**Background**

A specialist maker of linear axes sells through dealers to builders of assembly and dispensing machines. These customers need a compact motorised linear module: one level, covered axis that moves a heavy fixture between stations. Planned volume is 600 a year.

**Goals**

- Working stroke 400 mm at up to 500 mm/s.
- Payload 88 kg, centred in plan, with its centre of gravity up to 50 mm above the mounting face.
- Thrust 694 N continuous and 2,080 N peak, from a 400 W, 200 V servo.
- Return to a taught position within 0.02 mm.
- A loaded run past a limit at full speed stops before the end stops while power is on. Without power, hitting them does no damage.
- Regreasing with the payload in place.
- Accessories can be fixed anywhere along both flanks with M3 nuts.
- Factory cost below €700 with motor.

**Constraints**

- At most 750 mm long, 300 mm wide over the motor's cable outlets (free leads excluded) and 90 mm from machine bed to payload face. Outside the last 220 mm at the drive end, at most 160 mm wide.
- Mass at most 14 kg.
- Dry indoor hall. Chips and small screws fall from above. The machine's guards keep hands away. No holding brake is needed.
- Machine bed: M6 threads at 100 mm pitch in two rows 36 mm apart, and two 6 mm dowels 300 mm apart.
- Payload plate: four M6 on 96 x 123 mm, with a 6 mm dowel midway on each side.
- Motors of several makes must fit: 50 mm pilot, four M5 on a 70 mm circle, 14 x 30 mm shaft, body 70 mm square and 131 mm long.
- Two end limits and a home signal, 24 V, through one five-pin M12 plug. The servo drive stands in the machine's cabinet.

---

**Thrust and speed choose the screw**

The motor gives 1.27 N m at 3000 rpm. A 10 mm lead turns that into 500 mm/s, and at 87 % efficiency into 2π × 1.27 × 0.87 / 0.010 = 694 N. Three times the torque gives the peak. A 5 mm lead would need 6000 rpm; a 20 mm lead would halve the thrust. So the motor drives a 10 mm screw at 1:1.

A toothed belt pulling the carriage would be cheaper. On a 24-tooth, 5 mm pulley, whose pitch radius is 19.1 mm, 694 N needs 13.3 N m. That means a gearbox of about 12:1, which costs what the belt saves and adds backlash.

The screw is 16 mm in diameter. With a core of about 13 mm and 620 mm between bearings, fixed at one end and supported at the other, it whirls near 15.1 × 10⁷ × 13 / 620² = 5,100 rpm, well above 3000. Its 10.8 kN rating stands against 2.08 kN. I take a rolled screw, because a ground one does not fit the cost aim, but order the nut with oversize balls. A plain nut's play of about 0.05 mm would use up the 0.02 mm allowed.

**Where the motor goes**

The body's length adds up as stroke 400, carriage 142, overtravel 41, four buffers in two pairs 30, and end blocks 42: 655 mm. With a 10 mm cap and the motor in line, I reach 10 + 655 + 131 = 796 mm before there is any coupling. That breaks the 750 mm limit. Folded back beside the base, the motor costs only a 10 mm end plate and a 38 mm belt housing, and the module is 713 mm long without screw heads.

The shafts are 140 mm apart, which suits a stock 400 mm belt: 2 × 140 + 24 × 5. That leaves 37.5 mm between base and motor, where the sensor plug lies and the carriage's grease nipples pass. The motor's top is at 72 mm and the housing's at 73.4, so a payload plate at 78 mm passes over both. At peak torque the belt pulls 3.8 / 0.0191 = 199 N. Whether 15 mm of belt width carries that at 3000 rpm must still be worked out from its maker's tables.

**A carriage that passes under its own roof**

Chips fall from above, so the roof must be fixed and whole. A steel band threaded through the carriage would close the module better, but it adds rollers, clamps and a wearing part. I use a fixed cover 102 mm wide. The carriage runs beneath it, leaves through a 20 mm slot on each side and rises outside it in two bars that carry the payload. The slots stay open, which the guards allow.

Two 15 mm profile rails stand 78 mm apart, with two blocks on each, 62 mm between centres. At peak thrust the payload's centre is 78 + 50 − 37 = 91 mm above the screw, which gives 189 N m. Each block then sees 189 / (2 × 0.062) = 1.5 kN, plus 0.2 kN of weight, against a rating of 7.8 kN.

The base is a 6063 extrusion with a 10 mm floor and 10 mm walls. At about 2,300 mm² of section it weighs 4.0 kg; the same shape in steel would weigh 12 kg and break the mass limit. The die also gives the T-slots for M3 nuts. Rail seats, datum ribs and underside get machining stock and are milled, since an extruded face is not straight enough for rails. Cover and carriage are extruded too: three constant profiles cost little per piece at 600 a year, where milling them from solid would not.

The carriage locates on one side only. Its −y lip bears on the guide blocks, and the +y lip has 0.3 mm of play, so that it never fights the rails' spacing.

**Holding the screw**

A back-to-back pair of 7001 angular contact bearings takes thrust both ways at the belt end. The pair also carries the belt's pull, 199 N at peak plus its tension, 39 mm outside its outer face; its life under both loads is to be tested. At the free end a 6000 bearing slides in its bore. Over 20 K the aluminium base outgrows the steel screw by 11 × 10⁻⁶ × 620 × 20 = 0.14 mm, and two fixed ends would put that into the bearings.

The end blocks are milled from 6061, doweled and screwed to the rail seats. A milled bracket hangs the nut under the carriage. Two 4 mm dowels pass the thrust: 2,080 / (2 × 12.6) = 83 MPa in shear.

The turned steel retainer clamps the bearing pair's outer rings. Two spacers and a lock nut clamp the inner ones.

**Belt housing and small pieces**

The housing is milled from 6061, with slots for the motor's pilot and screws. The screws enter from the motor's side into a tapped steel plate inside, so motor and plate slide together, 2 mm either way, to tension the belt. The screw's pulley has no outer flange, so the endless belt pushes on. A laser-cut lid closes the pocket.

The end cap carries no load and is moulded in ABS. End cap, end plate and housing stay 0.6 mm above the bed, so only the base seats on it.

**Stopping**

Payload and carriage, 90 kg, hold 11 J at full speed; screw, pulleys and rotor add about 5 J. At peak thrust that takes 16 / 2,080 = 8 mm. The limits switch 2 mm past the stroke, 18.5 mm before the buffers. That leaves 10.5 mm, or 21 ms at this speed, for the drive to react. With 8.5 mm it would have one millisecond, and a drive usually takes longer.

Without power, two polyurethane buffers at each end take the 16 J. I estimate 5 to 7 mm of squeeze and at most 7 kN. The nearest metal, the retainer, is 9.6 mm behind the buffers' tips. That force acts 33 mm above a block's foot, and the screws lie 13 mm from the tipping edge of the thinner block, so each of four M6 sees 7 × 33 / 13 / 4 = 4.4 kN. A normal preload of about 8 kN covers it.

The squeeze must spare the sensors too, which stand where the flags at the carriage's ends meet them. With a carriage of 122 mm, enough to cover the guide blocks, 7 mm of squeeze would push the nut's bracket 6.5 mm into the home sensor. With 142 mm it stops 3.5 mm short.

**Wiring and assembly**

No wire moves. Three slotted sensors stand on the floor, and two steel flags under the carriage enter them. Their leads join in a splitter, and one cable leaves by a groove in the end plate: plus, minus and three outputs fill the five pins. The limits conduct while lit, so a broken lead stops the axis.

Rails, motor-end sensors and harness go in first. Screw, nut, bracket and both end blocks are built as one group on the bench and lowered onto dowels. An O-ring goes into each guide block's grease port, and the carriage follows. At the free end the nut's flange screws are tightened through four holes in the block, so the nut finds its own centre. End plate, housing, motor and belt come next, the cover last. Lid, housing and end plate come off without unplugging a sensor.

**Check against the brief**

- Stroke, speed: met; 400 mm working, 441 between buffers, 500 mm/s at 3000 rpm.
- Payload, thrust: 88 kg by calculation. 694 and 2,080 N are not shown yet: they take the full 87 %, which is assumed. Thrust must be measured at the carriage, and a shortfall calls for a motor with more torque, which at 3000 rpm means more than the brief's 400 W, so the buyer must agree to it. The belt's rating is still to be worked out, and the bearing pair's life to be tested.
- Repeatability: to be tested. The encoder sits on the motor and does not see belt stretch, nor the screw's growth: 530 mm from the fixed end, 3 K of warming gives 12 × 10⁻⁶ × 530 × 3 = 0.019 mm. The warming in service must be worked out; if it is more, the axis needs a linear scale.
- Stop before the buffers: to be tested; braking needs 8 mm of the 18.5 available, which leaves the drive (18.5 − 8) / 0.5 = 21 ms to react.
- Unpowered impact: to be tested, for the guides too: the payload's centre can lie 79 mm above the buffers and tips the carriage.
- Size: met; 715 mm long over the lid's screw heads, up to 277.5 wide from the grease nipples to the cable glands with the motor pulled fully out, 78 high. Along the stroke it is 157 mm wide over the nipples on both flanks.
- Mass: met on an estimate of 12.6 kg.
- Falling chips: met for screw and rails, which the cover spans; missed for a 6.5 mm strip inside each base wall, which is open from above, so a dropped screw can lie in the guide blocks' way. A brush strip along each edge of the cover must reach out over the wall; the bars bend its bristles aside as they pass. Its holder must still be worked out for the 5 mm between cover and bars. It must still be tried with dropped screws, and fine chips work through. Dust blown in from the side still enters.
- Regreasing: met, from the carriage's flanks: the nut through a long nipple, the guide blocks through four short ones, two on each side. Nipples on the blocks themselves would lie below the wall tops, so the cover would have to come off, and a payload plate across it first. The blocks are therefore ordered with grease ports on top, fed through the carriage; that costs four nipples and their drilling. Beside the motor, the nipples on its side are out of reach.
- M3 accessories: met by a T-slot on each flank, 5.8 mm wide for nuts of 5.5, except beside the motor. There only 37.5 mm is left, shared with the sensor plug; the buyer must say what has to fit.
- Bed, payload, motor and plug interfaces: met; M6 holes at 100 x 36 mm and 6 mm dowel holes 300 apart; four M6 on 96 x 123 with a 6 mm dowel hole midway on each side; a 50.2 mm pilot slot, four M5 on 70 and a 14 mm pulley bore; one five-pin M12 plug.
- Cost: not costed; parts, machining and assembly must still be priced against the €700. The rolled screw, three extrusions and open slots serve it.

The screw runs back under load, so this unbraked version must not be mounted upright or on a slope.

The model that follows still has the cover without brushes. That must be put right before release. Can you accept brushes that wear and let fine chips through?

design.py (build123d, millimetres) builds the pieces and their assembly, and ends with product, the parts list, where each made piece names the folder of its shop programs. Its other words: bodies: what moves as one, the first standing still; joins: how the copies of a body hold; joints: a tree, each at 0 in the pose drawn; stops: copies that meet at the end of a range; couples: gears, screws, belts and cables; cables: drawn only; order: each copy with the way it comes from, and how far; show: about six seconds of the product at work; in_place: wound, tied or threaded where it sits; carries: the load of its use; yearly: how many are made in a year; spec: the ratings, loads, sizes and flows of such a product; drives: what moves each axis; tools: tool points with their payload; unit: two parts of one bought reducer or screw. Part 1 of 2:

FILE: design.py
"""Semi-enclosed ball screw linear module, 400 mm working stroke, servo motor folded back on the left.

x runs from the free end to the belt housing, y across, z up from the base's underside.
Pieces of the body keep these directions, and each has x = 0 on a face of its own or, like cover and carriage, at its middle.
Shafts and what sits on them are built along z.
"""

import math

from build123d import *


# Metric screws
PITCH = {3: 0.5, 4: 0.7, 5: 0.8, 6: 1}
TAP_DRILL = {3: 2.5, 4: 3.3, 5: 4.2, 6: 5}
CLEARANCE = {3: 3.4, 4: 4.5, 5: 5.5, 6: 6.6}
COUNTERBORE = {3: 6.2, 4: 7.5, 5: 9, 6: 11}
CAP_HEAD = {3: (5.5, 2.5), 4: (7, 3), 5: (8.5, 4), 6: (10, 5)}  # ISO 4762: diameter, key
BUTTON_HEAD = {3: (5.7, 1.65, 2), 4: (7.6, 2.2, 2.5)}  # ISO 7380: diameter, height, key
WASHER = (4.3, 9, 0.8)  # ISO 7089 M4: bore, outside, thickness
CLINCH_BODY, CLINCH_SHANK = (6.3, 1.5), (4.2, 0.9)  # self-clinching nut M3: diameter, height
DRILL_PAST = 3  # a tap drill goes so far past the thread
REAM_STOCK, REAM_PAST = 0.2, 1  # the drill before a reamer is so much smaller, and goes so far past it
LEAD_IN = 0.5  # chamfer at bores and spigots

# The body, from the free end
WIDTH = 135
CAP_T = 10
BASE_L = 655
PLATE_T = 10
HOUSING_T = 38
FREE_BLOCK_T = 20
BEARING_BLOCK_T = 22
BASE_X = CAP_T
PLATE_X = BASE_X + BASE_L
HOUSING_X = PLATE_X + PLATE_T
BEARING_BLOCK_X = PLATE_X - BEARING_BLOCK_T
AXIS_Z = 37  # screw and motor shaft
END_LIFT = 0.6  # end cap, end plate and belt housing stay so far above the machine, so that only the base seats on it
MOTOR_Y = 140

# Base
WALL_Z = 42
WALL_T = 10
FLOOR_Z = 10
SEAT_Z = 16  # rail seats
SEAT_Y = 54  # their outer edge
RELIEF = 1  # step down beside a seat
RIB_Y, RIB_Z = 28, 18.5  # datum rib inside each rail
EDGE_R, TIP_R = 1.5, 0.5  # corners of the extrusions
TSLOT_Z = 17
TSLOT_OPEN, TSLOT_LIP = 3.2, 1.5
TSLOT_W, TSLOT_DEEP = 5.8, 4.5  # for M3 nuts
END_SCREWS = [(side * 62.5, z) for side in (-1, 1) for z in (7, 37)]
END_SCREW_GRIP, END_THREAD = 2, 9
MOUNT_PITCH, MOUNT_ROWS, MOUNT_COUNT, MOUNT_SINK = 100, 36, 5, 4  # M6 to the machine
MOUNT_DOWEL_D, MOUNT_DOWEL_SPAN = 6, 300  # H7

# Profile rails 15 x 12.5 with low blocks
RAIL_Y = 39
RAIL_W, RAIL_H, RAIL_WAIST = 15, 12.5, 11
RAIL_X, RAIL_L = 42, 590
RAIL_END, RAIL_PITCH, RAIL_HOLES = 32.5, 75, 8  # drilled to order
RAIL_SINK, SEAT_THREAD = 5.3, 10
GUIDE_W, GUIDE_H, GUIDE_GAP = 34, 24, 4.5
GUIDE_BODY, GUIDE_CAP = 39.8, 8.5
GUIDE_HOLES, GUIDE_THREAD = 26, 6
GUIDE_SPAN, GUIDE_PLAY = 62, 0.05
GUIDE_PORT_X, GUIDE_PORT_D = (GUIDE_BODY + GUIDE_CAP) / 2, 8  # the grease port on top of the outer ball return
GUIDE_TOP = SEAT_Z + GUIDE_H

# Cover
COVER_W, COVER_T = 102, 2
COVER_GAP = 0.5  # at each end
CROWN_Z = 75.5
CREASE = (28, 73)
EAVES_Z, LIP_Z = 66.5, 62
PAD_Y, PAD_Z = (30, 41), 66  # the ribs that rest on the end blocks
COVER_SCREW_Y, COVER_SCREW_END = 35, 8
COVER_SINK_D, COVER_SINK_Z = 9.5, 68.5
COVER_L = BASE_L - 2 * COVER_GAP

# Carriage
CARRIAGE_X, CARRIAGE_L = 416, 142
BAR_T, BAR_Z, BAR_CHAMFER = 11.5, 78, 1
BAR_HOLE_Y, BAR_PITCH = 61.5, 48
BAR_THREAD, BAR_DOWEL_D, BAR_DOWEL_DEEP = 12, 6, 10  # M6 and H7 for the user's plate
WING_Z = (44, 58)
GROOVE_Z, GROOVE = 52, 3
HUMP_Y, HUMP_Z = 19.5, 70.5
CHANNEL_W, ROOF_Z = 41, 61.5
GUIDE_SINK_Z, ROOF_SINK_Z, FLAG_SINK_Z = 51, 65, 66.5
DATUM_H, DATUM_PLAY = 3, 0.3  # lips between the guide blocks: the -y one is the datum, the other has this play

# Outline of end cap, end plate and end blocks
SHOULDER_Y, SHOULDER_Z = 57, 51
NECK_Y = 50
INNER_R, OUTER_R = 2.5, 2
NOTCH_W, NOTCH_DEEP = 6, TSLOT_DEEP + INNER_R  # lets ISO 4032 M3 nuts into the T-slots: its round corners lie behind them
LAND_Y, LAND_STEP = 39, 4.5  # lands under the cover
ARCH_Y, ARCH_Z = 32, 19  # clears the ribs and the sensor harness
BLOCK_SCREW_Y, BLOCK_SCREW_IN = (37, 49), 3  # four M6 from below, so far from a block's middle toward the carriage
BLOCK_SINK_Z, FOOT_THREAD = 6.5, 12
BLOCK_DOWEL_Y, BLOCK_DOWEL_OUT = 43, 5  # so far from the middle the other way
BLOCK_DOWEL, BLOCK_DOWEL_DEEP = (4, 12), 7  # ISO 2338
DRIVER_HOLE = 6.6  # through the free-end block, in line with each of the nut's flange screws
DOWEL_PRESS, DOWEL_SLIP = 0.02, 0.02  # a dowel's hole in the piece that keeps it, and in the one that comes off
BUFFER_Y, BUFFER_Z = 35, 49
BUFFER_D, BUFFER_H, BUFFER_STUD = 15, 15, 8
BLOCK_THREAD = 10

# End cap
CAP_FACE_R, CAP_FACE_Z = 220, 20  # its face is bowed about this height
CAP_EDGE_R = 1.5
CAP_WALL, CAP_DRAFT, CAP_ROOT_R = 2, 1, 0.6
CAP_BOSS = 4.6  # half the width of a screw boss
CAP_SPIGOT_D, CAP_SPIGOT_WALL, CAP_SPIGOT_L = 25.7, 1.2, 2

# Ball screw 16 x 10 with a DIN 69051 flanged nut, ordered with its grease port in the flange's seat
SCREW_D, LEAD = 16, 10
SCREW_X, SCREW_L = 29, 608  # the ball thread
JOURNAL_D, JOURNAL_L, LOCK_THREAD = 12, 45, 15  # its end is M12 x 1
RUN_OUT_D, RUN_OUT_W = 10.6, 1.5  # the groove behind that thread
DRIVE_D, DRIVE_L = 10, 27
TAIL_D, TAIL_L = 10, 11
CLIP_GROOVE_D, CLIP_GROOVE_W, CLIP_T = 9.6, 1.1, 1  # DIN 471
NUT_D, NUT_L = 28, 47
NUT_BORE = 28.5  # the nut centres itself on the screw before its flange is tightened
NUT_FLANGE_D, NUT_FLANGE_T, NUT_FLATS, NUT_CIRCLE = 48, 10, 40, 38
NUT_PORT, GREASE_WAY = 22.5, 3  # the port lies on the bolt circle, so many degrees from the top hole; the way's bore
NUT_X = -17  # the flange's seat, from the carriage's middle
BRACKET_W, BRACKET_UNDER = 40, 19
BRACKET_SCREWS = [(7, 0), (30, -13), (30, 13), (41, 0)]
BRACKET_DOWELS, BRACKET_DOWEL = [(20, -13), (41, 13)], (4, 12)  # ISO 2338; they pass the thrust to the carriage
BRACKET_THREAD, FLANGE_THREAD = 9.5, 12
NIPPLE_M, NIPPLE_DEEP, NIPPLE_AF, NIPPLE_HEX, NIPPLE_HEAD = 6, 7, 7, 3, 6.5  # DIN 71412 A
NIPPLE_L, NIPPLE_THREAD = 55, 10  # its long shank passes through the carriage's +y wing into the bracket; the thread there
NIPPLE_X, NIPPLE_Z = 4, 53.5  # from the carriage's middle; high
GUIDE_NIPPLE_L, GUIDE_NIPPLE_OUT, GUIDE_WAY = 8, 0.5, 4  # the guide blocks' short nipples: shank, hexagon off the flank, the way behind them
PORT_RING, PORT_RECESS = (4, 1), (6.2, 0.75)  # O-ring between bracket and flange: bore, cord; its recess: diameter, depth
SHOULDER_X = SCREW_X + SCREW_L

# Bearings
FIXED_BEARING = (12, 28, 8, 17.1)  # 7001: bore, outside, width, over the inner ring
FLOATING_BEARING = (10, 26, 8, 15.1)  # 6000
ABUTMENT_D = 23  # inside the shoulders of the outer rings
SEAL_BORE, SEAL_L = 17.5, 3  # a gap seal round the spacer on each side keeps the pair's grease in; its length in the block
RETAINER_D, RETAINER_T = 50, 5
RETAINER_SPIGOT_D, RETAINER_SINK_D, RETAINER_SINK = 27.9, 8, 2.4
RETAINER_GAP = 0.4
RETAINER_CIRCLE, RETAINER_THREAD = 38, 10.5
SPACER_D, SPACER_BORE, SPACER_L, SPACER_EDGE = 17, 12.03, 8, 0.3
LOCK_NUT_AF, LOCK_NUT_D, LOCK_NUT_T = 19, 24, 8
BEARING_SEAT = 18
BEARING_X = BEARING_BLOCK_X + BEARING_SEAT - 2 * FIXED_BEARING[2]
RETAINER_SPIGOT_L = BEARING_X - BEARING_BLOCK_X + RETAINER_GAP
RETAINER_X = BEARING_X - RETAINER_SPIGOT_L - RETAINER_T

# Belt housing and end plate
HOUSING_H, HOUSING_END = 2 * (AXIS_Z - END_LIFT), 185
HOUSING_BEVEL, HOUSING_BLEND, HOUSING_RIM_R = 4, 3, 1
HOUSING_FLOOR, HOUSING_WALL, HOUSING_END_WALL, POCKET_R = 6, 3, 9, 6
RIM, REBATE_DEEP = 1.5, 2
LID_T, LID_PLAY, LID_THREAD = 1.9, 0.25, 8
LID_SCREW_IN, LID_SCREW_SPAN = 5.5, 44
HOUSING_SCREWS = [(side * 27, z) for side in (-1, 1) for z in (25, 58)]
HOUSING_DOWELS, HOUSING_DOWEL, HOUSING_DOWEL_DEEP = [(side * 27, 41.5) for side in (-1, 1)], (5, 20), 5  # ISO 2338
PLATE_BORE, PULLEY_PASS = 30, 44
GATE_Y, GATE_W, GATE_H, GATE_R = 10, 24, 18, 5  # open below, so that the end plate goes on over the sensor cable
DUCT_START, DUCT_ANGLE, DUCT_W = (20, 14), 17, 6.4  # the cable's square groove from there to the plate's +y edge, closed by the housing
ADJUST = 2  # the motor slides so far each way to tension the belt
PILOT_PLAY = 0.2
MOTOR_PLATE, MOTOR_PLATE_T, MOTOR_PLATE_R = 66, 6.35, 5.5
HOUSING_L = HOUSING_END + WIDTH / 2
HOUSING_MIDDLE = HOUSING_END - HOUSING_L / 2
LID_X = HOUSING_X + HOUSING_T - REBATE_DEEP
LID_SCREWS = [(y, AXIS_Z + side * LID_SCREW_SPAN / 2) for y in (LID_SCREW_IN - WIDTH / 2, HOUSING_END - LID_SCREW_IN) for side in (-1, 1)]

# Belt stage HTD 5M, 1:1
BELT_PITCH, BELT_W, BELT_BACK, BELT_LAND = 5, 15, 1.17, 0.57
BELT_TOOTH = [(0.58, 1.94), (1.07, 1.6), (1.43, 0.97), (1.6, 0)]  # half a tooth: along, deep
PULLEY_TEETH, PULLEY_OD, PULLEY_GROOVE = 24, 37.05, (2.16, 3.25, 1.48)  # deep, wide, root radius
PULLEY_FACE, PULLEY_FLANGE_D, PULLEY_FLANGE_T = 17, 42, 1.5
PULLEY_HUB_D, PULLEY_HUB_L = 30, 8
SCREW_KEY = (3, 16, 1.8, 1.4, 0.2)  # DIN 6885 A: width, length, depth in the shaft, in the hub, chamfer
MOTOR_KEY = (5, 20, 3, 2.3, 0.3)
SCREW_KEY_AT, MOTOR_KEY_AT = 10, 18  # a key's middle, from its shaft's shoulder
PULLEY_X = SHOULDER_X + JOURNAL_L
BELT_X = PULLEY_X + PULLEY_HUB_L + PULLEY_FLANGE_T + PULLEY_FACE / 2

# Servo motor with the common face of 200 and 400 W servos: pilot 50, four M5 on a 70 circle, shaft 14 x 30. Depths count back from its face.
MOTOR_W, MOTOR_FLANGE_T, MOTOR_CORNER = 70, 8, 3
MOTOR_PILOT_D, MOTOR_PILOT_L, MOTOR_CIRCLE = 50, 3, 70
MOTOR_SHAFT_D, MOTOR_SHAFT_L = 14, 30
MOTOR_CHANNEL, MOTOR_CHANNEL_R, MOTOR_EDGE_R = 24.5, 4.8, 1.5  # corner channels, each with a round flute for screw and driver
MOTOR_SEAMS, MOTOR_L = (62, 68), 131
MOTOR_BACK_D, MOTOR_CONE = 56, 30  # the rear end's flat, and the slope round it
MOTOR_TIE_CIRCLE, MOTOR_TIE_SINK = 52, 5
STATOR_D, STATOR_BORE, STATOR = 58, 36, (22, 59)
MOTOR_BEARING, MOTOR_BEARINGS = (15, 32, 9), (2, 72)  # 6002
ENCODER_ROOM, ENCODER_D, ENCODER_DISC, ENCODER_BOARD = 44, 42, 98, 102
POWER_OUTLET, POWER_LEAD, POWER_LEAD_D = (30, 68, 14), 42, 6  # from, to, height; where the lead leaves
SIGNAL_OUTLET, SIGNAL_LEAD, SIGNAL_LEAD_D = (84, 127, 9), 95, 6
OUTLET_W, GLAND_D, GLAND_L = 31, 12, 8
PLUG_Y = 240
POWER_PLUG, SIGNAL_PLUG = (15, 13, 4), (20, 16, 6)  # width, height, contacts
PLUG_BOOT, PLUG_BODY, PLUG_NOSE = 8, 22, 12

# Sensors
SENSOR_Y = 14
SENSOR_W, SENSOR_H, SENSOR_FORK, SENSOR_SLOT = 13.6, 15.5, 6, (5, 9)
SENSOR_L, SENSOR_FOOT = 20, 3.4
SENSOR_HOLES = [(10, side * 3) for side in (-1, 1)]
SENSOR_PLUG, SENSOR_NOSE = (5, 7, 3.4), (3.5, 6, 2)  # length, width, height
FLAG_T, FLAG_L, FLAG_FOOT, FLAG_Z = 1.21, 26, 13.5, 18
FLAG_HOLE, FLAG_PITCH, FLAG_R = 8.5, 14, 2
FLAG_TIP = CARRIAGE_L / 2 - 2  # the flags stay behind the carriage's ends
STROKE, STROKE_MIDDLE = 400, (BASE_X + FREE_BLOCK_T + BEARING_BLOCK_X) / 2  # of the carriage's middle
LIMIT_PAST, HOME_BEFORE = 2, 5  # from the stroke's ends
FREE_LIMIT_X, MOTOR_LIMIT_X = (STROKE_MIDDLE + end * (STROKE / 2 + FLAG_TIP + LIMIT_PAST) for end in (-1, 1))
HOME_X = MOTOR_LIMIT_X - LIMIT_PAST - HOME_BEFORE
SENSORS = [(FREE_LIMIT_X, SENSOR_Y, 1), (HOME_X, -SENSOR_Y, -1), (MOTOR_LIMIT_X, -SENSOR_Y, 1)]  # beam, and the way its foot points
LEAD_D, LEAD_Y, HOME_LEAD_Y = 2.8, 25.2, 21.2
CLIP_D, CLIP_BAND, CLIP_W, CLIP_BEND, CLIP_GAP = 3, 1.2, 10, 1, 0.2
CLIP_HOLE, CLIP_SCREW, CLIP_END = 4.4, 9.5, 14.5
CLIP_X, CLIP_PITCH, CLIP_COUNT = 126, 130, 4
SPLITTER, SPLITTER_SIZE = (BEARING_BLOCK_X + 9, 13), (10, 26, 7)  # under the bearing block's arch; it joins the three leads into one cable
CABLE_D, CABLE_BEND, CABLE_Y = 4.8, 15, 86  # that cable ends between base and motor
SLEEVE_D, SLEEVE_L, SLEEVE_AT = 6.8, 12, 40  # squeezed in the groove's mouth, so far from the groove's start
M12_X, M12_D, M12_THREAD = 560, 15, 12  # M12 A cable plug, IEC 61076-2-101: where its cable enters, over its ring, thread
M12_BOOT, M12_BODY, M12_RING, M12_NOSE = 10, 20, 8, 9
M12_INSIDE, M12_PIN, M12_CIRCLE = 8.4, 1, 5

# Places that follow from these
BASE_MIDDLE = BASE_X + BASE_L / 2
RAIL_SCREWS = [(RAIL_X + RAIL_END + k * RAIL_PITCH, side * RAIL_Y) for side in (-1, 1) for k in range(RAIL_HOLES)]
BLOCKS = [(BASE_X + FREE_BLOCK_T / 2, 1), (PLATE_X - BEARING_BLOCK_T / 2, -1)]  # middle, and the way to the carriage
FOOT_SCREWS = [(BLOCK_SCREW_IN, side * y) for side in (-1, 1) for y in BLOCK_SCREW_Y]
FOOT_DOWELS = [(-BLOCK_DOWEL_OUT, side * BLOCK_DOWEL_Y) for side in (-1, 1)]
BLOCK_SCREWS, BLOCK_DOWELS = ([(middle + way * x, y) for middle, way in BLOCKS for x, y in holes] for holes in (FOOT_SCREWS, FOOT_DOWELS))
MOUNT_HOLES = [(BASE_MIDDLE + (k - (MOUNT_COUNT - 1) / 2) * MOUNT_PITCH, side * MOUNT_ROWS / 2) for side in (-1, 1) for k in range(MOUNT_COUNT)]
MOUNT_DOWELS = [(BASE_MIDDLE + side * MOUNT_DOWEL_SPAN / 2, 0) for side in (-1, 1)]
SENSOR_SCREWS = [(x + way * u, y + v) for x, y, way in SENSORS for u, v in SENSOR_HOLES]
FOOT_END = SENSOR_L - SENSOR_FORK / 2  # from a sensor's beam
PLUG_END = FOOT_END + SENSOR_PLUG[0]
HOME_BEND = (HOME_LEAD_Y + SENSOR_Y - CLIP_W) / 2  # the home sensor's lead turns round through a clip of its own
CLIPS = [*[(CLIP_X + k * CLIP_PITCH, LEAD_Y, -90) for k in range(CLIP_COUNT)], (HOME_X - PLUG_END - HOME_BEND, (HOME_LEAD_Y - SENSOR_Y) / 2, 0)]
CLIP_SCREWS = [(x + CLIP_SCREW * math.cos(math.radians(turn)), y + CLIP_SCREW * math.sin(math.radians(turn))) for x, y, turn in CLIPS]
DUCT_X = HOUSING_X - DUCT_W / 2
COVER_SCREWS = [(end * (BASE_L / 2 - COVER_SCREW_END), side * COVER_SCREW_Y) for end in (-1, 1) for side in (-1, 1)]
GUIDES = [(end * GUIDE_SPAN / 2, side * RAIL_Y) for side in (-1, 1) for end in (-1, 1)]
GUIDE_PORTS = [(end * (GUIDE_SPAN / 2 + GUIDE_PORT_X), side * RAIL_Y) for side in (-1, 1) for end in (-1, 1)]
GUIDE_SCREWS = [(x + u * GUIDE_HOLES / 2, y + v * GUIDE_HOLES / 2) for x, y in GUIDES for u in (-1, 1) for v in (-1, 1)]
ROOF_SCREWS = [(NUT_X + x, y) for x, y in BRACKET_SCREWS]
ROOF_DOWELS = [(NUT_X + x, y) for x, y in BRACKET_DOWELS]
GUIDE_SIDE = RAIL_Y - GUIDE_W / 2  # the blocks' inner faces
GREASE_PORT = (NUT_CIRCLE / 2 * math.sin(math.radians(NUT_PORT)), NUT_CIRCLE / 2 * math.cos(math.radians(NUT_PORT)))  # from the screw's axis
NIPPLE_PORT = (NIPPLE_X - NUT_X, BRACKET_W / 2, NIPPLE_Z - AXIS_Z)  # on the bracket
GREASE_WAY_L = NIPPLE_PORT[0] + 1
BAR_SCREWS = [(end * BAR_PITCH, side * BAR_HOLE_Y) for side in (-1, 1) for end in (-1, 1)]
BAR_DOWELS = [(0, side * BAR_HOLE_Y) for side in (-1, 1)]
FLAG_X = FLAG_TIP - FLAG_L / 2
FLAG_SCREWS = [(end * FLAG_X + k * FLAG_PITCH / 2, -end * (SENSOR_Y - FLAG_HOLE)) for end in (-1, 1) for k in (-1, 1)]
BUFFERS = [(side * BUFFER_Y, BUFFER_Z) for side in (-1, 1)]
TRAVEL = (BASE_X + FREE_BLOCK_T + BUFFER_H + CARRIAGE_L / 2 - CARRIAGE_X, BEARING_BLOCK_X - BUFFER_H - CARRIAGE_L / 2 - CARRIAGE_X)

LOW = (Align.CENTER, Align.CENTER, Align.MIN)
HIGH = (Align.CENTER, Align.CENTER, Align.MAX)
FORWARD = Plane.YZ.location  # turns z toward the belt housing
BACKWARD = FORWARD * Rot(0, 180, 0)
DOWNWARD = Rot(180, 0, 0)
LEFTWARD = Rot(-90, 0, 0)  # turns z toward the motor's side
GUIDE_NIPPLES = [Pos(x, math.copysign(WIDTH / 2, y), GROOVE_Z) * Rot(math.copysign(90, -y), 0, 0) for x, y in GUIDE_PORTS]  # on the carriage's flanks


def diagonals(circle, y=0, z=0):
    """Four places at 45 degrees on a bolt circle."""
    half = circle / 2 * math.cos(math.radians(45))
    return [(y + u * half, z + v * half) for u, v in ((1, 1), (-1, 1), (-1, -1), (1, -1))]


def both_sides(half):
    """The corners of a symmetric outline, from those of its +y half, counted from the bottom up."""
    return [*half, *[(-y, z) for y, z in reversed(half)]]


def facing(way, x, places):
    """Places (y, z) on the cross face at x, which looks that way."""
    return [Pos(x, y, z) * way for y, z in places]


def level(z, places, way=Rot(0, 0, 0), shift=0):
    """Places (x, y) on the level face at z."""
    return [Pos(x + shift, y, z) * way for x, y in places]


def duct_point(along, above=0):
    """The place (y, z) so far along the sensor cable's groove, and so far above its middle."""
    cos, sin = math.cos(math.radians(DUCT_ANGLE)), math.sin(math.radians(DUCT_ANGLE))
    return DUCT_START[0] + along * cos - above * sin, DUCT_START[1] + along * sin + above * cos


def foot_holes(holes, thick, inward):
    """Places (x, y) under an end block whose inner face looks that way."""
    return [(thick / 2 + inward * x, y) for x, y in holes]


def corners(sketch, *places):
    """The vertices of a symmetric sketch at these places and their mirror images."""
    return [v for v in sketch.vertices() if any(math.dist((abs(v.X), v.Y), place) < 0.01 for place in places)]


class Bore(BasePartObject):
    """A plain hole into the face, with a lead-in if asked."""

    def __init__(self, d, deep, lead_in=0):
        hole = Solid.make_cylinder(d / 2, deep, Plane.XY.offset(-deep))
        if lead_in:
            hole += Solid.make_cone(d / 2, d / 2 + lead_in, lead_in, Plane.XY.offset(-lead_in))
        super().__init__(hole, mode=Mode.SUBTRACT)


class TappedHole(BasePartObject):
    """A blind thread, and its tap drill's hole beyond it."""

    def __init__(self, m, deep):
        thread = Solid.make_cylinder(m / 2, deep, Plane.XY.offset(-deep))
        pilot = Solid.make_cylinder(TAP_DRILL[m] / 2, DRILL_PAST, Plane.XY.offset(-deep - DRILL_PAST))
        super().__init__(thread + pilot, mode=Mode.SUBTRACT)


class ReamedHole(BasePartObject):
    """A blind dowel hole with its lead-in, and its drill's hole beyond it."""

    def __init__(self, d, deep):
        hole = Solid.make_cylinder(d / 2, deep, Plane.XY.offset(-deep))
        pilot = Solid.make_cylinder((round(d) - REAM_STOCK) / 2, REAM_PAST, Plane.XY.offset(-deep - REAM_PAST))
        lead_in = Solid.make_cone(d / 2, d / 2 + LEAD_IN, LEAD_IN, Plane.XY.offset(-LEAD_IN))
        super().__init__(hole + pilot + lead_in, mode=Mode.SUBTRACT)


# ---------------------------------------------------------------- extrusions


def base_section(stock=0):
    """The base's channel; the extrusion has stock on underside, rail seats and datum ribs."""
    side, inside, datum = WIDTH / 2, WIDTH / 2 - WALL_T, RAIL_Y - RAIL_W / 2
    slot = [(side, TSLOT_OPEN / 2), (side - TSLOT_LIP, TSLOT_OPEN / 2), (side - TSLOT_LIP, TSLOT_W / 2), (side - TSLOT_DEEP, TSLOT_W / 2)]
    slot = [(y, TSLOT_Z - h) for y, h in slot] + [(y, TSLOT_Z + h) for y, h in reversed(slot)]
    wall = [(side, WALL_Z), (inside, WALL_Z), (inside, SEAT_Z - RELIEF)]
    seat = [(SEAT_Y + RELIEF, SEAT_Z - RELIEF), (SEAT_Y - stock, SEAT_Z + stock), (datum + stock, SEAT_Z + stock), (datum + stock, RIB_Z)]
    with BuildSketch(Plane.YZ) as section:
        Polygon(*both_sides([(side - RELIEF - stock, -stock), (side, RELIEF), *slot, *wall, *seat, (RIB_Y, RIB_Z), (RIB_Y, FLOOR_Z)]), align=None)
        fillet(corners(section, *wall, (RIB_Y, FLOOR_Z)), EDGE_R)
        fillet(corners(section, *slot, (RIB_Y, RIB_Z)), TIP_R)
    return section.sketch


def make_base():
    with BuildPart() as base:
        extrude(base_section(), amount=BASE_L, dir=(1, 0, 0))
        with Locations(*level(SEAT_Z, RAIL_SCREWS, shift=-BASE_X)):
            TappedHole(4, SEAT_THREAD)
        with Locations(*level(0, BLOCK_SCREWS, DOWNWARD, -BASE_X)):
            Bore(CLEARANCE[6], SEAT_Z)
            Bore(COUNTERBORE[6], BLOCK_SINK_Z)
        with Locations(*level(SEAT_Z, BLOCK_DOWELS, shift=-BASE_X)):
            ReamedHole(BLOCK_DOWEL[0] - DOWEL_PRESS, BLOCK_DOWEL[1] / 2)
        with Locations(*level(FLOOR_Z, MOUNT_HOLES, shift=-BASE_X)):
            Bore(CLEARANCE[6], FLOOR_Z)
            Bore(COUNTERBORE[6], MOUNT_SINK)
        with Locations(*level(0, MOUNT_DOWELS, DOWNWARD, -BASE_X)):
            Bore(MOUNT_DOWEL_D, FLOOR_Z, LEAD_IN)
        with Locations(*level(FLOOR_Z, [*SENSOR_SCREWS, SPLITTER], shift=-BASE_X)):
            Bore(3, FLOOR_Z)
        with Locations(*level(FLOOR_Z, CLIP_SCREWS, shift=-BASE_X)):
            Bore(4, FLOOR_Z)
        with Locations(*facing(BACKWARD, 0, END_SCREWS), *facing(FORWARD, BASE_L, END_SCREWS)):
            TappedHole(3, END_THREAD)
    return base.part


def roof_z(y):
    """Height of the cover's slope between crease and eaves."""
    return CREASE[1] + (EAVES_Z - CREASE[1]) * (y - CREASE[0]) / (COVER_W / 2 - CREASE[0])


def cover_section():
    side, lip = COVER_W / 2, COVER_W / 2 - COVER_T
    under = [(lip, roof_z(lip) - COVER_T), (PAD_Y[1], roof_z(PAD_Y[1]) - COVER_T), (PAD_Y[1] - RELIEF, PAD_Z), (PAD_Y[0], PAD_Z), (CREASE[0], CREASE[1] - COVER_T)]
    with BuildSketch(Plane.YZ) as section:
        with BuildLine():
            Polyline(CREASE, (side, EAVES_Z), (side, LIP_Z), (lip, LIP_Z), *under)
            mirror(about=Plane.YZ)
            ThreePointArc(CREASE, (0, CROWN_Z), (-CREASE[0], CREASE[1]))
            ThreePointArc(under[-1], (0, CROWN_Z - COVER_T), (-under[-1][0], under[-1][1]))
        make_face()
        fillet(corners(section, (side, EAVES_Z), under[-1]), OUTER_R)
        fillet(corners(section, (side, LIP_Z), (lip, LIP_Z), *under[:-1]), TIP_R)
    return section.sketch


def make_cover():
    with BuildPart() as cover:
        extrude(cover_section(), amount=COVER_L / 2, dir=(1, 0, 0), both=True)
        with Locations(*level(CROWN_Z, COVER_SCREWS)):
            Bore(COVER_SINK_D, CROWN_Z - COVER_SINK_Z)
            Bore(CLEARANCE[4], CROWN_Z - PAD_Z)
    return cover.part


def carriage_section(stock=0):
    """The saddle with its two bars; the extrusion has stock on pads, lips, roof and bar tops."""
    side, bar, channel = WIDTH / 2, WIDTH / 2 - BAR_T, CHANNEL_W / 2
    groove = [(side, GROOVE_Z - GROOVE / 2), (side - GROOVE, GROOVE_Z - GROOVE / 2), (side - GROOVE, GROOVE_Z + GROOVE / 2), (side, GROOVE_Z + GROOVE / 2)]
    tip, flank = GUIDE_TOP - DATUM_H, GUIDE_SIDE + stock
    lip = [(channel, tip), (GUIDE_SIDE - LEAD_IN, tip), (flank, tip + LEAD_IN + stock), (flank, GUIDE_TOP - stock)]
    under = [(channel, ROOF_Z - stock), *lip, (bar, GUIDE_TOP - stock), (bar, WING_Z[0]), (side, WING_Z[0])]
    over = [(bar, WING_Z[1]), (HUMP_Y + HUMP_Z - WING_Z[1], WING_Z[1]), (HUMP_Y, HUMP_Z)]
    with BuildSketch(Plane.YZ) as section:
        Polygon(*both_sides([*under, *groove, (side, BAR_Z + stock), (bar, BAR_Z + stock), *over]), align=None)
        fillet(corners(section, *over[1:]), OUTER_R)
        fillet(corners(section, lip[0], *under[-2:], *groove), TIP_R)
    return section.sketch


def make_carriage():
    with BuildPart() as carriage:
        extrude(carriage_section(), amount=CARRIAGE_L / 2, dir=(1, 0, 0), both=True)
        chamfer(carriage.edges().group_by(Axis.Z)[-1], BAR_CHAMFER)
        with Locations((0, GUIDE_SIDE, GUIDE_TOP)):
            Box(CARRIAGE_L, 2 * DATUM_PLAY, DATUM_H, align=HIGH, mode=Mode.SUBTRACT)
        with Locations(*level(BAR_Z, BAR_SCREWS)):
            TappedHole(6, BAR_THREAD)
        with Locations(*level(BAR_Z, BAR_DOWELS)):
            ReamedHole(BAR_DOWEL_D, BAR_DOWEL_DEEP)
        with Locations(*level(HUMP_Z, GUIDE_SCREWS)):
            Bore(COUNTERBORE[4], HUMP_Z - GUIDE_SINK_Z)
            Bore(CLEARANCE[4], HUMP_Z - GUIDE_TOP)
        with Locations(*level(HUMP_Z, ROOF_SCREWS)):
            Bore(COUNTERBORE[5], HUMP_Z - ROOF_SINK_Z)
            Bore(CLEARANCE[5], HUMP_Z - ROOF_Z)
        with Locations(*level(ROOF_Z, ROOF_DOWELS, DOWNWARD)):
            Bore(BRACKET_DOWEL[0] + DOWEL_SLIP, HUMP_Z - ROOF_Z, LEAD_IN)
        with Locations(*level(HUMP_Z, FLAG_SCREWS)):
            Bore(COUNTERBORE[3], HUMP_Z - FLAG_SINK_Z)
            Bore(CLEARANCE[3], HUMP_Z - ROOF_Z)
        with Locations(Pos(NIPPLE_X, WIDTH / 2, NIPPLE_Z) * LEFTWARD):
            Bore(CLEARANCE[NIPPLE_M], (WIDTH - CHANNEL_W) / 2)
        with Locations(*GUIDE_NIPPLES):  # the guide blocks' grease goes in at the flanks, and down into their ports
            TappedHole(NIPPLE_M, NIPPLE_THREAD)
            Bore(GUIDE_WAY, WIDTH / 2 - RAIL_Y + GUIDE_WAY / 2)
        with Locations(*level(GUIDE_TOP, GUIDE_PORTS, DOWNWARD)):
            Bore(GREASE_WAY, GROOVE_Z - GUIDE_TOP)
    return carriage.part


# ---------------------------------------------------------------- ends of the body


def cover_holes(thick, inward):
    return foot_holes([(COVER_SCREW_END - thick / 2, side * COVER_SCREW_Y) for side in (-1, 1)], thick, inward)


def end_block(thick, inward):
    """What both end blocks share: outline, arch, and the holes from above and below."""
    steps = [(SHOULDER_Y, SHOULDER_Z), (NECK_Y, SHOULDER_Z), (NECK_Y, PAD_Z - LAND_STEP), (LAND_Y, PAD_Z - LAND_STEP), (LAND_Y, PAD_Z)]
    with BuildPart() as block:
        with BuildSketch(Plane.YZ) as outline:
            Polygon(*both_sides([(ARCH_Y, ARCH_Z), (ARCH_Y, SEAT_Z), (SHOULDER_Y, SEAT_Z), *steps]), align=None)
            fillet(corners(outline, (SHOULDER_Y, SEAT_Z), steps[0]), OUTER_R)
        extrude(amount=thick, dir=(1, 0, 0))
        with Locations(*level(SEAT_Z, foot_holes(FOOT_SCREWS, thick, inward), DOWNWARD)):
            TappedHole(6, FOOT_THREAD)
        with Locations(*level(SEAT_Z, foot_holes(FOOT_DOWELS, thick, inward), DOWNWARD)):
            ReamedHole(BLOCK_DOWEL[0] + DOWEL_SLIP, BLOCK_DOWEL_DEEP)
        with Locations(*level(PAD_Z, cover_holes(thick, inward))):
            TappedHole(4, END_THREAD)
    return block.part


def make_free_end_block():
    with BuildPart() as block:
        add(end_block(FREE_BLOCK_T, 1))
        with Locations(*facing(FORWARD, FREE_BLOCK_T, [(0, AXIS_Z)]), *facing(BACKWARD, 0, [(0, AXIS_Z)])):
            Bore(FLOATING_BEARING[1], FREE_BLOCK_T, LEAD_IN)  # H7: the 6000 bearing slides in it
        with Locations(*facing(FORWARD, FREE_BLOCK_T, BUFFERS)):
            TappedHole(4, BLOCK_THREAD)
        with Locations(*facing(FORWARD, FREE_BLOCK_T, diagonals(NUT_CIRCLE, z=AXIS_Z))):
            Bore(DRIVER_HOLE, FREE_BLOCK_T)
    return block.part


def make_bearing_block():
    with BuildPart() as block:
        add(end_block(BEARING_BLOCK_T, -1))
        with Locations(*facing(BACKWARD, 0, [(0, AXIS_Z)])):
            Bore(FIXED_BEARING[1], BEARING_SEAT, LEAD_IN)  # H7 for the 7001 pair
            Bore(ABUTMENT_D, BEARING_BLOCK_T - SEAL_L)
        with Locations(*facing(FORWARD, BEARING_BLOCK_T, [(0, AXIS_Z)])):
            Bore(SEAL_BORE, SEAL_L, LEAD_IN)
        with Locations(*facing(BACKWARD, 0, diagonals(RETAINER_CIRCLE, z=AXIS_Z))):
            TappedHole(4, RETAINER_THREAD)
        with Locations(*facing(BACKWARD, 0, BUFFERS)):
            TappedHole(4, BLOCK_THREAD)
        with Locations(*facing(FORWARD, BEARING_BLOCK_T, HOUSING_SCREWS)):
            TappedHole(5, BLOCK_THREAD)
        with Locations(*facing(FORWARD, BEARING_BLOCK_T, HOUSING_DOWELS)):
            ReamedHole(HOUSING_DOWEL[0] - DOWEL_PRESS, HOUSING_DOWEL_DEEP)
    return block.part


def end_outline():
    """The outline of end cap and end plate: base, shoulders and the cover's arch."""
    side = WIDTH / 2
    notch = [(side, TSLOT_Z - NOTCH_W / 2), (side - NOTCH_DEEP, TSLOT_Z - NOTCH_W / 2), (side - NOTCH_DEEP, TSLOT_Z + NOTCH_W / 2), (side, TSLOT_Z + NOTCH_W / 2)]
    steps = [(side, WALL_Z), (SHOULDER_Y, WALL_Z), (SHOULDER_Y, SHOULDER_Z), (NECK_Y, SHOULDER_Z), (NECK_Y, roof_z(NECK_Y))]
    with BuildSketch(Plane.YZ) as outline:
        with BuildLine():
            Polyline((side, END_LIFT), *notch, *steps, CREASE)
            mirror(about=Plane.YZ)
            Line((-side, END_LIFT), (side, END_LIFT))
            ThreePointArc(CREASE, (0, CROWN_Z), (-CREASE[0], CREASE[1]))
        make_face()
        fillet(corners(outline, *notch[1:3], *steps[1::2]), INNER_R)
        fillet(corners(outline, (side, END_LIFT), *steps[::2]), OUTER_R)
    return outline.sketch


def plate_outline():
    with BuildSketch(Plane.YZ) as outline:
        add(Plane.YZ.to_local_coords(end_outline()))
        with Locations((GATE_Y, 0)):
            RectangleRounded(GATE_W, 2 * GATE_H, GATE_R, mode=Mode.SUBTRACT)
        fillet(corners(outline, *[(abs(GATE_Y + side * GATE_W / 2), END_LIFT) for side in (-1, 1)]), OUTER_R)
    return outline.sketch


def make_end_plate():
    with BuildPart() as plate:
        extrude(plate_outline(), amount=PLATE_T, dir=(1, 0, 0))
        with BuildSketch(Plane.YZ.offset(PLATE_T)):
            with Locations(duct_point(WIDTH / 4 - DUCT_W)):
                Rectangle(WIDTH / 2, DUCT_W, rotation=DUCT_ANGLE)
        extrude(amount=-DUCT_W, mode=Mode.SUBTRACT)
        with Locations(*facing(FORWARD, PLATE_T, [(0, AXIS_Z)])):
            Bore(PLATE_BORE, PLATE_T)
        with Locations(*facing(FORWARD, PLATE_T, END_SCREWS)):
            Bore(COUNTERBORE[3], PLATE_T - END_SCREW_GRIP)
            Bore(CLEARANCE[3], PLATE_T)
        with Locations(*facing(FORWARD, PLATE_T, HOUSING_SCREWS)):
            Bore(CLEARANCE[5], PLATE_T)
        with Locations(*facing(BACKWARD, 0, HOUSING_DOWELS)):
            Bore(HOUSING_DOWEL[0] + DOWEL_SLIP, PLATE_T, LEAD_IN)
    return plate.part


def cap_bow(inside=0):
    """What lies behind the cap's bowed face, or so far inside it."""
    with BuildPart() as bow:
        with BuildSketch(Plane.XZ):
            with Locations((CAP_FACE_R - CAP_T, CAP_FACE_Z)):
                Circle(CAP_FACE_R - inside)
        extrude(amount=WIDTH, both=True)
    return bow.part


def cap_outside():
    """The end cap as its mould's cavity forms it; it seats on x = 0."""
    with BuildPart() as cap:
        extrude(end_outline(), amount=CAP_T + 1, dir=(-1, 0, 0), taper=CAP_DRAFT)
        add(cap_bow(), mode=Mode.INTERSECT)
        fillet(cap.faces().sort_by(SortBy.AREA)[-2:].filter_by(GeomType.CYLINDER)[0].edges(), CAP_EDGE_R)
        with BuildSketch(Plane.YZ.offset(-END_SCREW_GRIP)):
            with Locations(*END_SCREWS):
                Circle(COUNTERBORE[3] / 2)
        extrude(amount=-CAP_T, taper=-CAP_DRAFT, mode=Mode.SUBTRACT)
        with Locations(*facing(FORWARD, 0, END_SCREWS)):
            Bore(CLEARANCE[3], END_SCREW_GRIP)
    return cap.part


def make_end_cap():
    w, boss = CAP_WALL, END_SCREWS[-1][0] - CAP_BOSS
    over, high = TSLOT_Z + NOTCH_W / 2 + w, END_SCREWS[1][1] - CAP_BOSS
    half = [(boss, END_LIFT + w), (boss, over), (WIDTH / 2 - w, over), (WIDTH / 2 - w, high), (boss, high), (boss, WALL_Z - w),
            (SHOULDER_Y - w, WALL_Z - w), (SHOULDER_Y - w, SHOULDER_Z - w), (NECK_Y - w, SHOULDER_Z - w), (NECK_Y - w, roof_z(NECK_Y - w) - w), (CREASE[0], CREASE[1] - w)]
    with BuildPart() as hollow:
        with BuildSketch(Plane.YZ) as inside:
            with BuildLine():
                Polyline(*half)
                mirror(about=Plane.YZ)
                Line((-boss, END_LIFT + w), half[0])
                ThreePointArc(half[-1], (0, CROWN_Z - w), (-half[-1][0], half[-1][1]))
            make_face()
            fillet(corners(inside, *half[:-1]), w / 2)
        extrude(amount=CAP_T, dir=(-1, 0, 0), taper=CAP_DRAFT)
        add(cap_bow(w), mode=Mode.INTERSECT)
        fillet(hollow.faces().filter_by(GeomType.CYLINDER).sort_by(SortBy.AREA)[-1].edges(), CAP_ROOT_R)
    with BuildPart() as spigot:  # centres the cap in the floating bearing's bore
        with BuildSketch(Plane.XY.offset(AXIS_Z)):
            r, lean = CAP_SPIGOT_D / 2, (CAP_T + CAP_SPIGOT_L) * math.tan(math.radians(CAP_DRAFT / 2))
            Polygon((-CAP_T, r - CAP_SPIGOT_WALL - lean), (CAP_SPIGOT_L, r - CAP_SPIGOT_WALL), (CAP_SPIGOT_L, r - LEAD_IN), (CAP_SPIGOT_L - LEAD_IN, r), (-CAP_T, r + lean), align=None)
        revolve(axis=Axis((0, 0, AXIS_Z), (1, 0, 0)))
        add(cap_bow(w / 2), mode=Mode.INTERSECT)
    with BuildPart() as cap:
        add(cap_outside())
        add(hollow.part, mode=Mode.SUBTRACT)
        add(spigot.part)
        floors = [face for face in cap.faces().filter_by(GeomType.CYLINDER) if abs(face.radius - (CAP_FACE_R - w)) < 0.01]
        fillet([edge for face in floors for edge in face.edges() if math.dist(tuple(edge @ 0.5)[1:], (0, AXIS_Z)) < CAP_SPIGOT_D / 2 + 1], CAP_ROOT_R)
    return cap.part


# ---------------------------------------------------------------- belt housing


def housing_outline():
    with BuildSketch(Plane.YZ) as outline:
        with Locations((HOUSING_MIDDLE, AXIS_Z)):
            Rectangle(HOUSING_L, HOUSING_H)
        chamfer(outline.vertices(), HOUSING_BEVEL)
        fillet(outline.vertices(), HOUSING_BLEND)
    return outline.sketch


def housing_inside(end_wall, wall):
    """The pocket, the rebate or the lid: so far inside the housing's ends and sides."""
    with BuildSketch(Plane.YZ) as inside:
        with Locations((HOUSING_MIDDLE, AXIS_Z)):
            RectangleRounded(HOUSING_L - 2 * end_wall, HOUSING_H - 2 * wall, POCKET_R)
    return inside.sketch


def make_belt_housing():
    with BuildPart() as housing:
        extrude(housing_outline(), amount=HOUSING_T, dir=(1, 0, 0))
        fillet(housing.edges().group_by(Axis.X)[-1], HOUSING_RIM_R)
        extrude(Pos(HOUSING_FLOOR) * housing_inside(HOUSING_END_WALL, HOUSING_WALL), amount=HOUSING_T, dir=(1, 0, 0), mode=Mode.SUBTRACT)
        extrude(Pos(HOUSING_T - REBATE_DEEP) * housing_inside(RIM, RIM), amount=REBATE_DEEP, dir=(1, 0, 0), mode=Mode.SUBTRACT)
        with BuildSketch(Plane.YZ):
            with Locations((0, AXIS_Z)):
                Circle(PULLEY_PASS / 2)
            with Locations((MOTOR_Y, AXIS_Z)):
                SlotCenterToCenter(2 * ADJUST, MOTOR_PILOT_D + PILOT_PLAY)
            with Locations(*diagonals(MOTOR_CIRCLE, MOTOR_Y, AXIS_Z)):
                SlotCenterToCenter(2 * ADJUST, CLEARANCE[5])
            with Locations(*HOUSING_SCREWS):
                Circle(CLEARANCE[5] / 2)
        extrude(amount=HOUSING_FLOOR, mode=Mode.SUBTRACT)
        chamfer(housing.faces().sort_by(Axis.X)[0].inner_wires().sort_by(SortBy.LENGTH)[-1].edges(), LEAD_IN)
        with Locations(*facing(BACKWARD, 0, HOUSING_DOWELS)):
            Bore(HOUSING_DOWEL[0] + DOWEL_SLIP, HOUSING_FLOOR, LEAD_IN)
        with Locations(*facing(FORWARD, HOUSING_T - REBATE_DEEP, LID_SCREWS)):
            TappedHole(3, LID_THREAD)
    return housing.part


def make_lid():
    with BuildPart() as lid:
        extrude(housing_inside(RIM + LID_PLAY, RIM + LID_PLAY), amount=LID_T, dir=(1, 0, 0))
        with Locations(*facing(FORWARD, LID_T, LID_SCREWS)):
            Bore(CLEARANCE[3], LID_T)
    return lid.part


def make_motor_plate():
    """Lies inside the housing, takes the motor's screws and slides with them."""
    with BuildPart() as plate:
        with BuildSketch():
            RectangleRounded(MOTOR_PLATE, MOTOR_PLATE, MOTOR_PLATE_R)
            Circle(PULLEY_PASS / 2, mode=Mode.SUBTRACT)
        extrude(amount=MOTOR_PLATE_T)
        with Locations(*level(MOTOR_PLATE_T, diagonals(MOTOR_CIRCLE))):
            Bore(5, MOTOR_PLATE_T)
    return plate.part


# ---------------------------------------------------------------- on the screw


def bracket_outline():
    with BuildSketch(Plane.YZ) as outline:
        with Locations((0, -BRACKET_UNDER)):
            Rectangle(BRACKET_W, ROOF_Z - AXIS_Z + BRACKET_UNDER, align=(Align.CENTER, Align.MIN))
        chamfer(outline.vertices(), BAR_CHAMFER)
    return outline.sketch


def make_nut_bracket():
    """Its origin lies on the screw's axis, in the face that seats the nut's flange."""
    with BuildPart() as bracket:
        extrude(bracket_outline(), amount=NUT_L, dir=(1, 0, 0))
        with Locations(BACKWARD):
            Bore(NUT_BORE, NUT_L, LEAD_IN)
        with Locations(*facing(BACKWARD, 0, diagonals(NUT_CIRCLE))):
            TappedHole(5, FLANGE_THREAD)
        with Locations(*level(ROOF_Z - AXIS_Z, BRACKET_SCREWS)):
            TappedHole(5, BRACKET_THREAD)
        with Locations(*level(ROOF_Z - AXIS_Z, BRACKET_DOWELS)):
            ReamedHole(BRACKET_DOWEL[0] - DOWEL_PRESS, BRACKET_DOWEL[1] / 2)
        with Locations(Pos(*NIPPLE_PORT) * LEFTWARD):  # the grease goes in at the side, and out at the flange's seat
            TappedHole(NIPPLE_M, NIPPLE_THREAD)
        with Locations(*facing(BACKWARD, 0, [GREASE_PORT])):
            Bore(GREASE_WAY, GREASE_WAY_L)
            Bore(*PORT_RECESS)
    return bracket.part


def make_retainer():
    """Its spigot clamps the outer rings; its bore is a gap seal round the spacer."""
    with BuildPart() as retainer:
        Cylinder(RETAINER_D / 2, RETAINER_T, align=LOW)
        with Locations((0, 0, RETAINER_T)):
            Cylinder(RETAINER_SPIGOT_D / 2, RETAINER_SPIGOT_L, align=LOW)
        rims = retainer.edges().filter_by(GeomType.CIRCLE)
        chamfer([*rims.group_by(SortBy.RADIUS)[-1], rims.sort_by(Axis.Z)[-1]], LEAD_IN)
        with Locations((0, 0, RETAINER_T + RETAINER_SPIGOT_L)):
            Bore(ABUTMENT_D, RETAINER_SPIGOT_L)
        with Locations(DOWNWARD):
            Bore(SEAL_BORE, RETAINER_T, LEAD_IN)
        with Locations(*level(0, diagonals(RETAINER_CIRCLE), DOWNWARD)):
            Bore(RETAINER_SINK_D, RETAINER_SINK)
            Bore(CLEARANCE[4], RETAINER_T)
    return retainer.part


def make_spacer():
    with BuildPart() as spacer:
        Cylinder(SPACER_D / 2, SPACER_L, align=LOW)
        Cylinder(SPACER_BORE / 2, SPACER_L, align=LOW, mode=Mode.SUBTRACT)
        chamfer(spacer.edges().filter_by(GeomType.CIRCLE), SPACER_EDGE)
    return spacer.part


def make_flag():
    """Hangs under the carriage's roof, z = 0; its blade lies about y = 0."""
    t, drop = FLAG_T, ROOF_Z - FLAG_Z
    with BuildPart() as flag:
        with BuildSketch(Plane.YZ) as section:
            Polygon((-t / 2, -drop), (t / 2, -drop), (t / 2, -t), (FLAG_FOOT, -t), (FLAG_FOOT, 0), (-t / 2, 0), align=None)
            fillet(corners(section, (t / 2, -t)), t)
            fillet(corners(section, (t / 2, 0)), 2 * t)
        extrude(amount=FLAG_L / 2, both=True)
        fillet([*flag.edges().filter_by(Axis.Y).group_by(Axis.Z)[0], *flag.edges().filter_by(Axis.Z).group_by(Axis.Y)[-1]], FLAG_R)
        with Locations((0, FLAG_HOLE)), GridLocations(FLAG_PITCH, 0, 2, 1):
            Bore(CLINCH_SHANK[0], t)
    return flag.part


# ---------------------------------------------------------------- bought: guides


def rail_section(play=0):
    w, waist, h = RAIL_W / 2 + play, RAIL_WAIST / 2 + play, RAIL_H
    with BuildSketch(Plane.YZ) as section:
        Polygon(*both_sides([(w, 0), (w, 0.45 * h), (waist, 0.58 * h), (waist, 0.68 * h), (w, 0.8 * h), (w, 0.95 * h + play), (w - 0.05 * h, h + play)]), align=None)
    return section.sketch


def make_rail():
    with BuildPart() as rail:
        extrude(rail_section(), amount=RAIL_L, dir=(1, 0, 0))
        with Locations(*[(RAIL_END + k * RAIL_PITCH, 0, RAIL_H) for k in range(RAIL_HOLES)]):
            Bore(COUNTERBORE[4], RAIL_SINK)
            Bore(CLEARANCE[4], RAIL_H)
    return rail.part


def make_guide_block():
    with BuildPart() as block:
        with Locations((0, 0, GUIDE_H)):
            Box(GUIDE_BODY, GUIDE_W, GUIDE_H - GUIDE_GAP, align=HIGH)
        chamfer(block.edges().filter_by(Axis.X), LEAD_IN)
        extrude(rail_section(GUIDE_PLAY), amount=GUIDE_BODY, both=True, mode=Mode.SUBTRACT)
        with Locations((0, 0, GUIDE_H)), GridLocations(GUIDE_HOLES, GUIDE_HOLES, 2, 2):
            Bore(4, GUIDE_THREAD)
    return block.part


def make_guide_caps():
    """The block's two ball returns with their wipers, and the grease port on top of the outer one."""
    with BuildPart() as caps:
        with Locations((0, 0, GUIDE_GAP)), GridLocations(GUIDE_BODY + GUIDE_CAP, 0, 2, 1):
            Box(GUIDE_CAP, GUIDE_W - 1, GUIDE_H - GUIDE_GAP - 1, align=LOW)
        chamfer(caps.edges().filter_by(Axis.X), 1)
        extrude(rail_section(GUIDE_PLAY), amount=GUIDE_BODY, both=True, mode=Mode.SUBTRACT)
        with Locations((GUIDE_PORT_X, 0, GUIDE_H - GUIDE_PLAY)):
            Cylinder(GUIDE_PORT_D / 2, 2, align=HIGH)
        with Locations((GUIDE_PORT_X, 0, GUIDE_H)):
            Bore(*PORT_RECESS)
            Bore(GREASE_WAY, 5)
    return caps.part


# ---------------------------------------------------------------- bought: screw drive


def keyway(shaft_d, key, z):
    """The room for a key whose middle lies at z, on the +x side of a shaft."""
    with BuildPart() as room:
        with BuildSketch(Plane.YZ.offset(shaft_d / 2 - key[2])):
            with Locations((0, z)):
                SlotOverall(key[1], key[0], rotation=90)
        extrude(amount=key[0])
    return room.part


def make_key(key):
    with BuildPart() as body:
        with BuildSketch():
            SlotOverall(key[1], key[0])
        extrude(amount=key[0])
        chamfer(body.faces().sort_by(Axis.Z)[0].edges() + body.faces().sort_by(Axis.Z)[-1].edges(), key[4])
    return body.part


def make_ball_screw():
    """Its ends are turned and ground to order; z = 0 is the shoulder at the fixed bearings."""
    with BuildPart() as screw:
        Cylinder(SCREW_D / 2, SCREW_L, align=HIGH)  # the ball thread, right hand
        chamfer(screw.edges().filter_by(GeomType.CIRCLE), 0.8)
        Cylinder(JOURNAL_D / 2, JOURNAL_L, align=LOW)
        chamfer(screw.edges().sort_by(Axis.Z)[-1], 0.3)
        Cylinder(DRIVE_D / 2, JOURNAL_L + DRIVE_L, align=LOW)
        Cylinder(TAIL_D / 2, SCREW_L + TAIL_L, align=HIGH)
        ends = screw.edges().filter_by(GeomType.CIRCLE).sort_by(Axis.Z)
        chamfer([ends[0], ends[-1]], LEAD_IN)
        with BuildSketch(Plane.XY.offset(-SCREW_L - FLOATING_BEARING[2])):
            Circle(TAIL_D)
            Circle(CLIP_GROOVE_D / 2, mode=Mode.SUBTRACT)
        extrude(amount=-CLIP_GROOVE_W, mode=Mode.SUBTRACT)
        with BuildSketch(Plane.XY.offset(JOURNAL_L - LOCK_THREAD)):
            Circle(JOURNAL_D)
            Circle(RUN_OUT_D / 2, mode=Mode.SUBTRACT)
        extrude(amount=-RUN_OUT_W, mode=Mode.SUBTRACT)
        add(keyway(DRIVE_D, SCREW_KEY, JOURNAL_L + SCREW_KEY_AT), mode=Mode.SUBTRACT)
    return screw.part

def make_ball_nut():
    """z = 0 is the flange's seat; four of its six holes are used."""
    with BuildPart() as nut:
        Cylinder(NUT_FLANGE_D / 2, NUT_FLANGE_T, align=HIGH)
        Box(NUT_FLATS, NUT_FLANGE_D, NUT_FLANGE_T, align=HIGH, mode=Mode.INTERSECT)
        with Locations(*diagonals(NUT_CIRCLE), (0, NUT_CIRCLE / 2), (0, -NUT_CIRCLE / 2)):
            Bore(CLEARANCE[5], NUT_FLANGE_T)
        Cylinder(NUT_D / 2, NUT_L, align=LOW)
        chamfer(nut.edges().sort_by(Axis.Z)[-1], 0.8)
        Hole(SCREW_D / 2 + 0.03)  # the balls and their returns
        with Locations((0, 0, NUT_L), Pos(0, 0, -NUT_FLANGE_T) * DOWNWARD):
            Bore(SCREW_D + 6, 1)  # the wipers lie a little deep
        with Locations(GREASE_PORT):
            Bore(GREASE_WAY, (NUT_FLANGE_T + GREASE_WAY) / 2)
        with Locations(Pos(*GREASE_PORT, -NUT_FLANGE_T / 2) * Rot(0, 0, -NUT_PORT) * LEFTWARD):  # on to the balls
            Bore(GREASE_WAY, NUT_CIRCLE / 2)
    return nut.part


def make_grease_nipple(length=NIPPLE_L):
    with BuildPart() as nipple:
        Cylinder(NIPPLE_M / 2, length, align=HIGH)
        chamfer(nipple.edges().group_by(Axis.Z)[0], 0.6)
        with BuildSketch():
            RegularPolygon(NIPPLE_AF / 2, 6, major_radius=False, rotation=30)
        extrude(amount=NIPPLE_HEX)
        with BuildSketch(Plane(origin=(0, 0, NIPPLE_HEX), x_dir=(1, 0, 0), z_dir=(0, -1, 0))):  # half the head
            Polygon((0, 0), (3, 0), (2.45, 1.4), (2.45, 2.8), (NIPPLE_HEAD / 2, 3.8), (NIPPLE_HEAD / 2, 4.9), (1.6, 7.5), (0, 7.5), align=None)
        revolve()
        with Locations((0, 0, NIPPLE_HEX + 7.5)):
            Cylinder(1, 1, mode=Mode.SUBTRACT)
            with Locations((0, 0, -0.9)):
                Sphere(0.9)  # the ball that closes it
        with Locations((0, 0, -length)):
            Cylinder(1.25, length + NIPPLE_HEX, align=LOW, mode=Mode.SUBTRACT)
    return nipple.part


def make_o_ring(bore, cord):
    with BuildPart() as ring:
        Torus((bore + cord) / 2, cord / 2)
    return ring.part


def make_inner_ring(bearing):
    with BuildPart() as ring:
        Cylinder(bearing[3] / 2, bearing[2], align=LOW)
        Hole(bearing[0] / 2)
    return ring.part


def make_outer_ring(bearing):
    with BuildPart() as ring:
        Cylinder(bearing[1] / 2, bearing[2], align=LOW)
        chamfer(ring.edges().filter_by(GeomType.CIRCLE), 0.3)
        Hole(bearing[3] / 2 + 0.3)
    return ring.part


def make_lock_nut():
    with BuildPart() as nut:
        Box(LOCK_NUT_AF, LOCK_NUT_AF, LOCK_NUT_T, align=LOW)
        Cylinder(LOCK_NUT_D / 2, LOCK_NUT_T, align=LOW, mode=Mode.INTERSECT)
        Hole(JOURNAL_D / 2)
        with Locations(Pos(0, 0, LOCK_NUT_T / 2) * Rot(0, 0, 45) * Rot(0, -90, 0)):
            Bore(4, LOCK_NUT_D)
    return nut.part


def make_set_screw(m, length):
    with BuildPart() as screw:
        Cylinder(m / 2, length, align=HIGH)
        chamfer(screw.edges().filter_by(GeomType.CIRCLE), PITCH[m] / 2)
        with BuildSketch():
            RegularPolygon(m / 4, 6, major_radius=False)
        extrude(amount=-m / 2, mode=Mode.SUBTRACT)
    return screw.part


def make_circlip():
    """DIN 471, 10 x 1."""
    inner, lug, gap, back = CLIP_GROOVE_D / 2, 3.3, 2.4, 1.8
    with BuildPart() as clip:
        with BuildSketch():
            with Locations((0, 0.2 * back)):
                Circle(inner + 0.8 * back)
            Rectangle(gap + 6, inner + lug, align=(Align.CENTER, Align.MAX))
            Circle(inner + lug, mode=Mode.INTERSECT)
            Circle(inner, mode=Mode.SUBTRACT)
            Rectangle(gap, inner + 2 * lug, align=(Align.CENTER, Align.MAX), mode=Mode.SUBTRACT)
            with Locations((-2.7, -6), (2.7, -6)):
                Circle(0.75, mode=Mode.SUBTRACT)
        extrude(amount=CLIP_T)
    return clip.part


def make_pulley(bore, key, flanges):
    """The motor's has two flanges and guides the belt; the screw's has one, so that the belt slides on."""
    deep, wide, root = PULLEY_GROOVE
    length = PULLEY_HUB_L + PULLEY_FACE + flanges * PULLEY_FLANGE_T
    with BuildPart() as pulley:
        with BuildSketch(Plane.XY.offset(PULLEY_HUB_L + PULLEY_FLANGE_T)):
            Circle(PULLEY_OD / 2)
            with PolarLocations(PULLEY_OD / 2, PULLEY_TEETH):
                RectangleRounded(2 * deep, wide, root, mode=Mode.SUBTRACT)
        extrude(amount=PULLEY_FACE)
        with Locations(*[(0, 0, PULLEY_HUB_L + k * (PULLEY_FLANGE_T + PULLEY_FACE)) for k in range(flanges)]):
            Cylinder(PULLEY_FLANGE_D / 2, PULLEY_FLANGE_T, align=LOW)
        Cylinder(PULLEY_HUB_D / 2, PULLEY_HUB_L, align=LOW)
        Hole(bore / 2)
        Box(bore / 2 + key[3], key[0], length, align=(Align.MIN, Align.CENTER, Align.MIN), mode=Mode.SUBTRACT)
        with Locations(*[Pos(0, 0, PULLEY_HUB_L / 2) * Rot(0, 0, turn) * Rot(0, -90, 0) for turn in (0, 90)]):
            Bore(5, PULLEY_HUB_D)
    return pulley.part


def set_screw_places(bore, key, length):
    """A pulley's set screws: one bears on the key, one on the shaft."""
    tips = ((0, bore / 2 - key[2] + key[0]), (90, bore / 2))
    return [Pos(0, 0, PULLEY_HUB_L / 2) * Rot(0, 0, turn) * Pos(tip + length) * Rot(0, 90, 0) for turn, tip in tips]
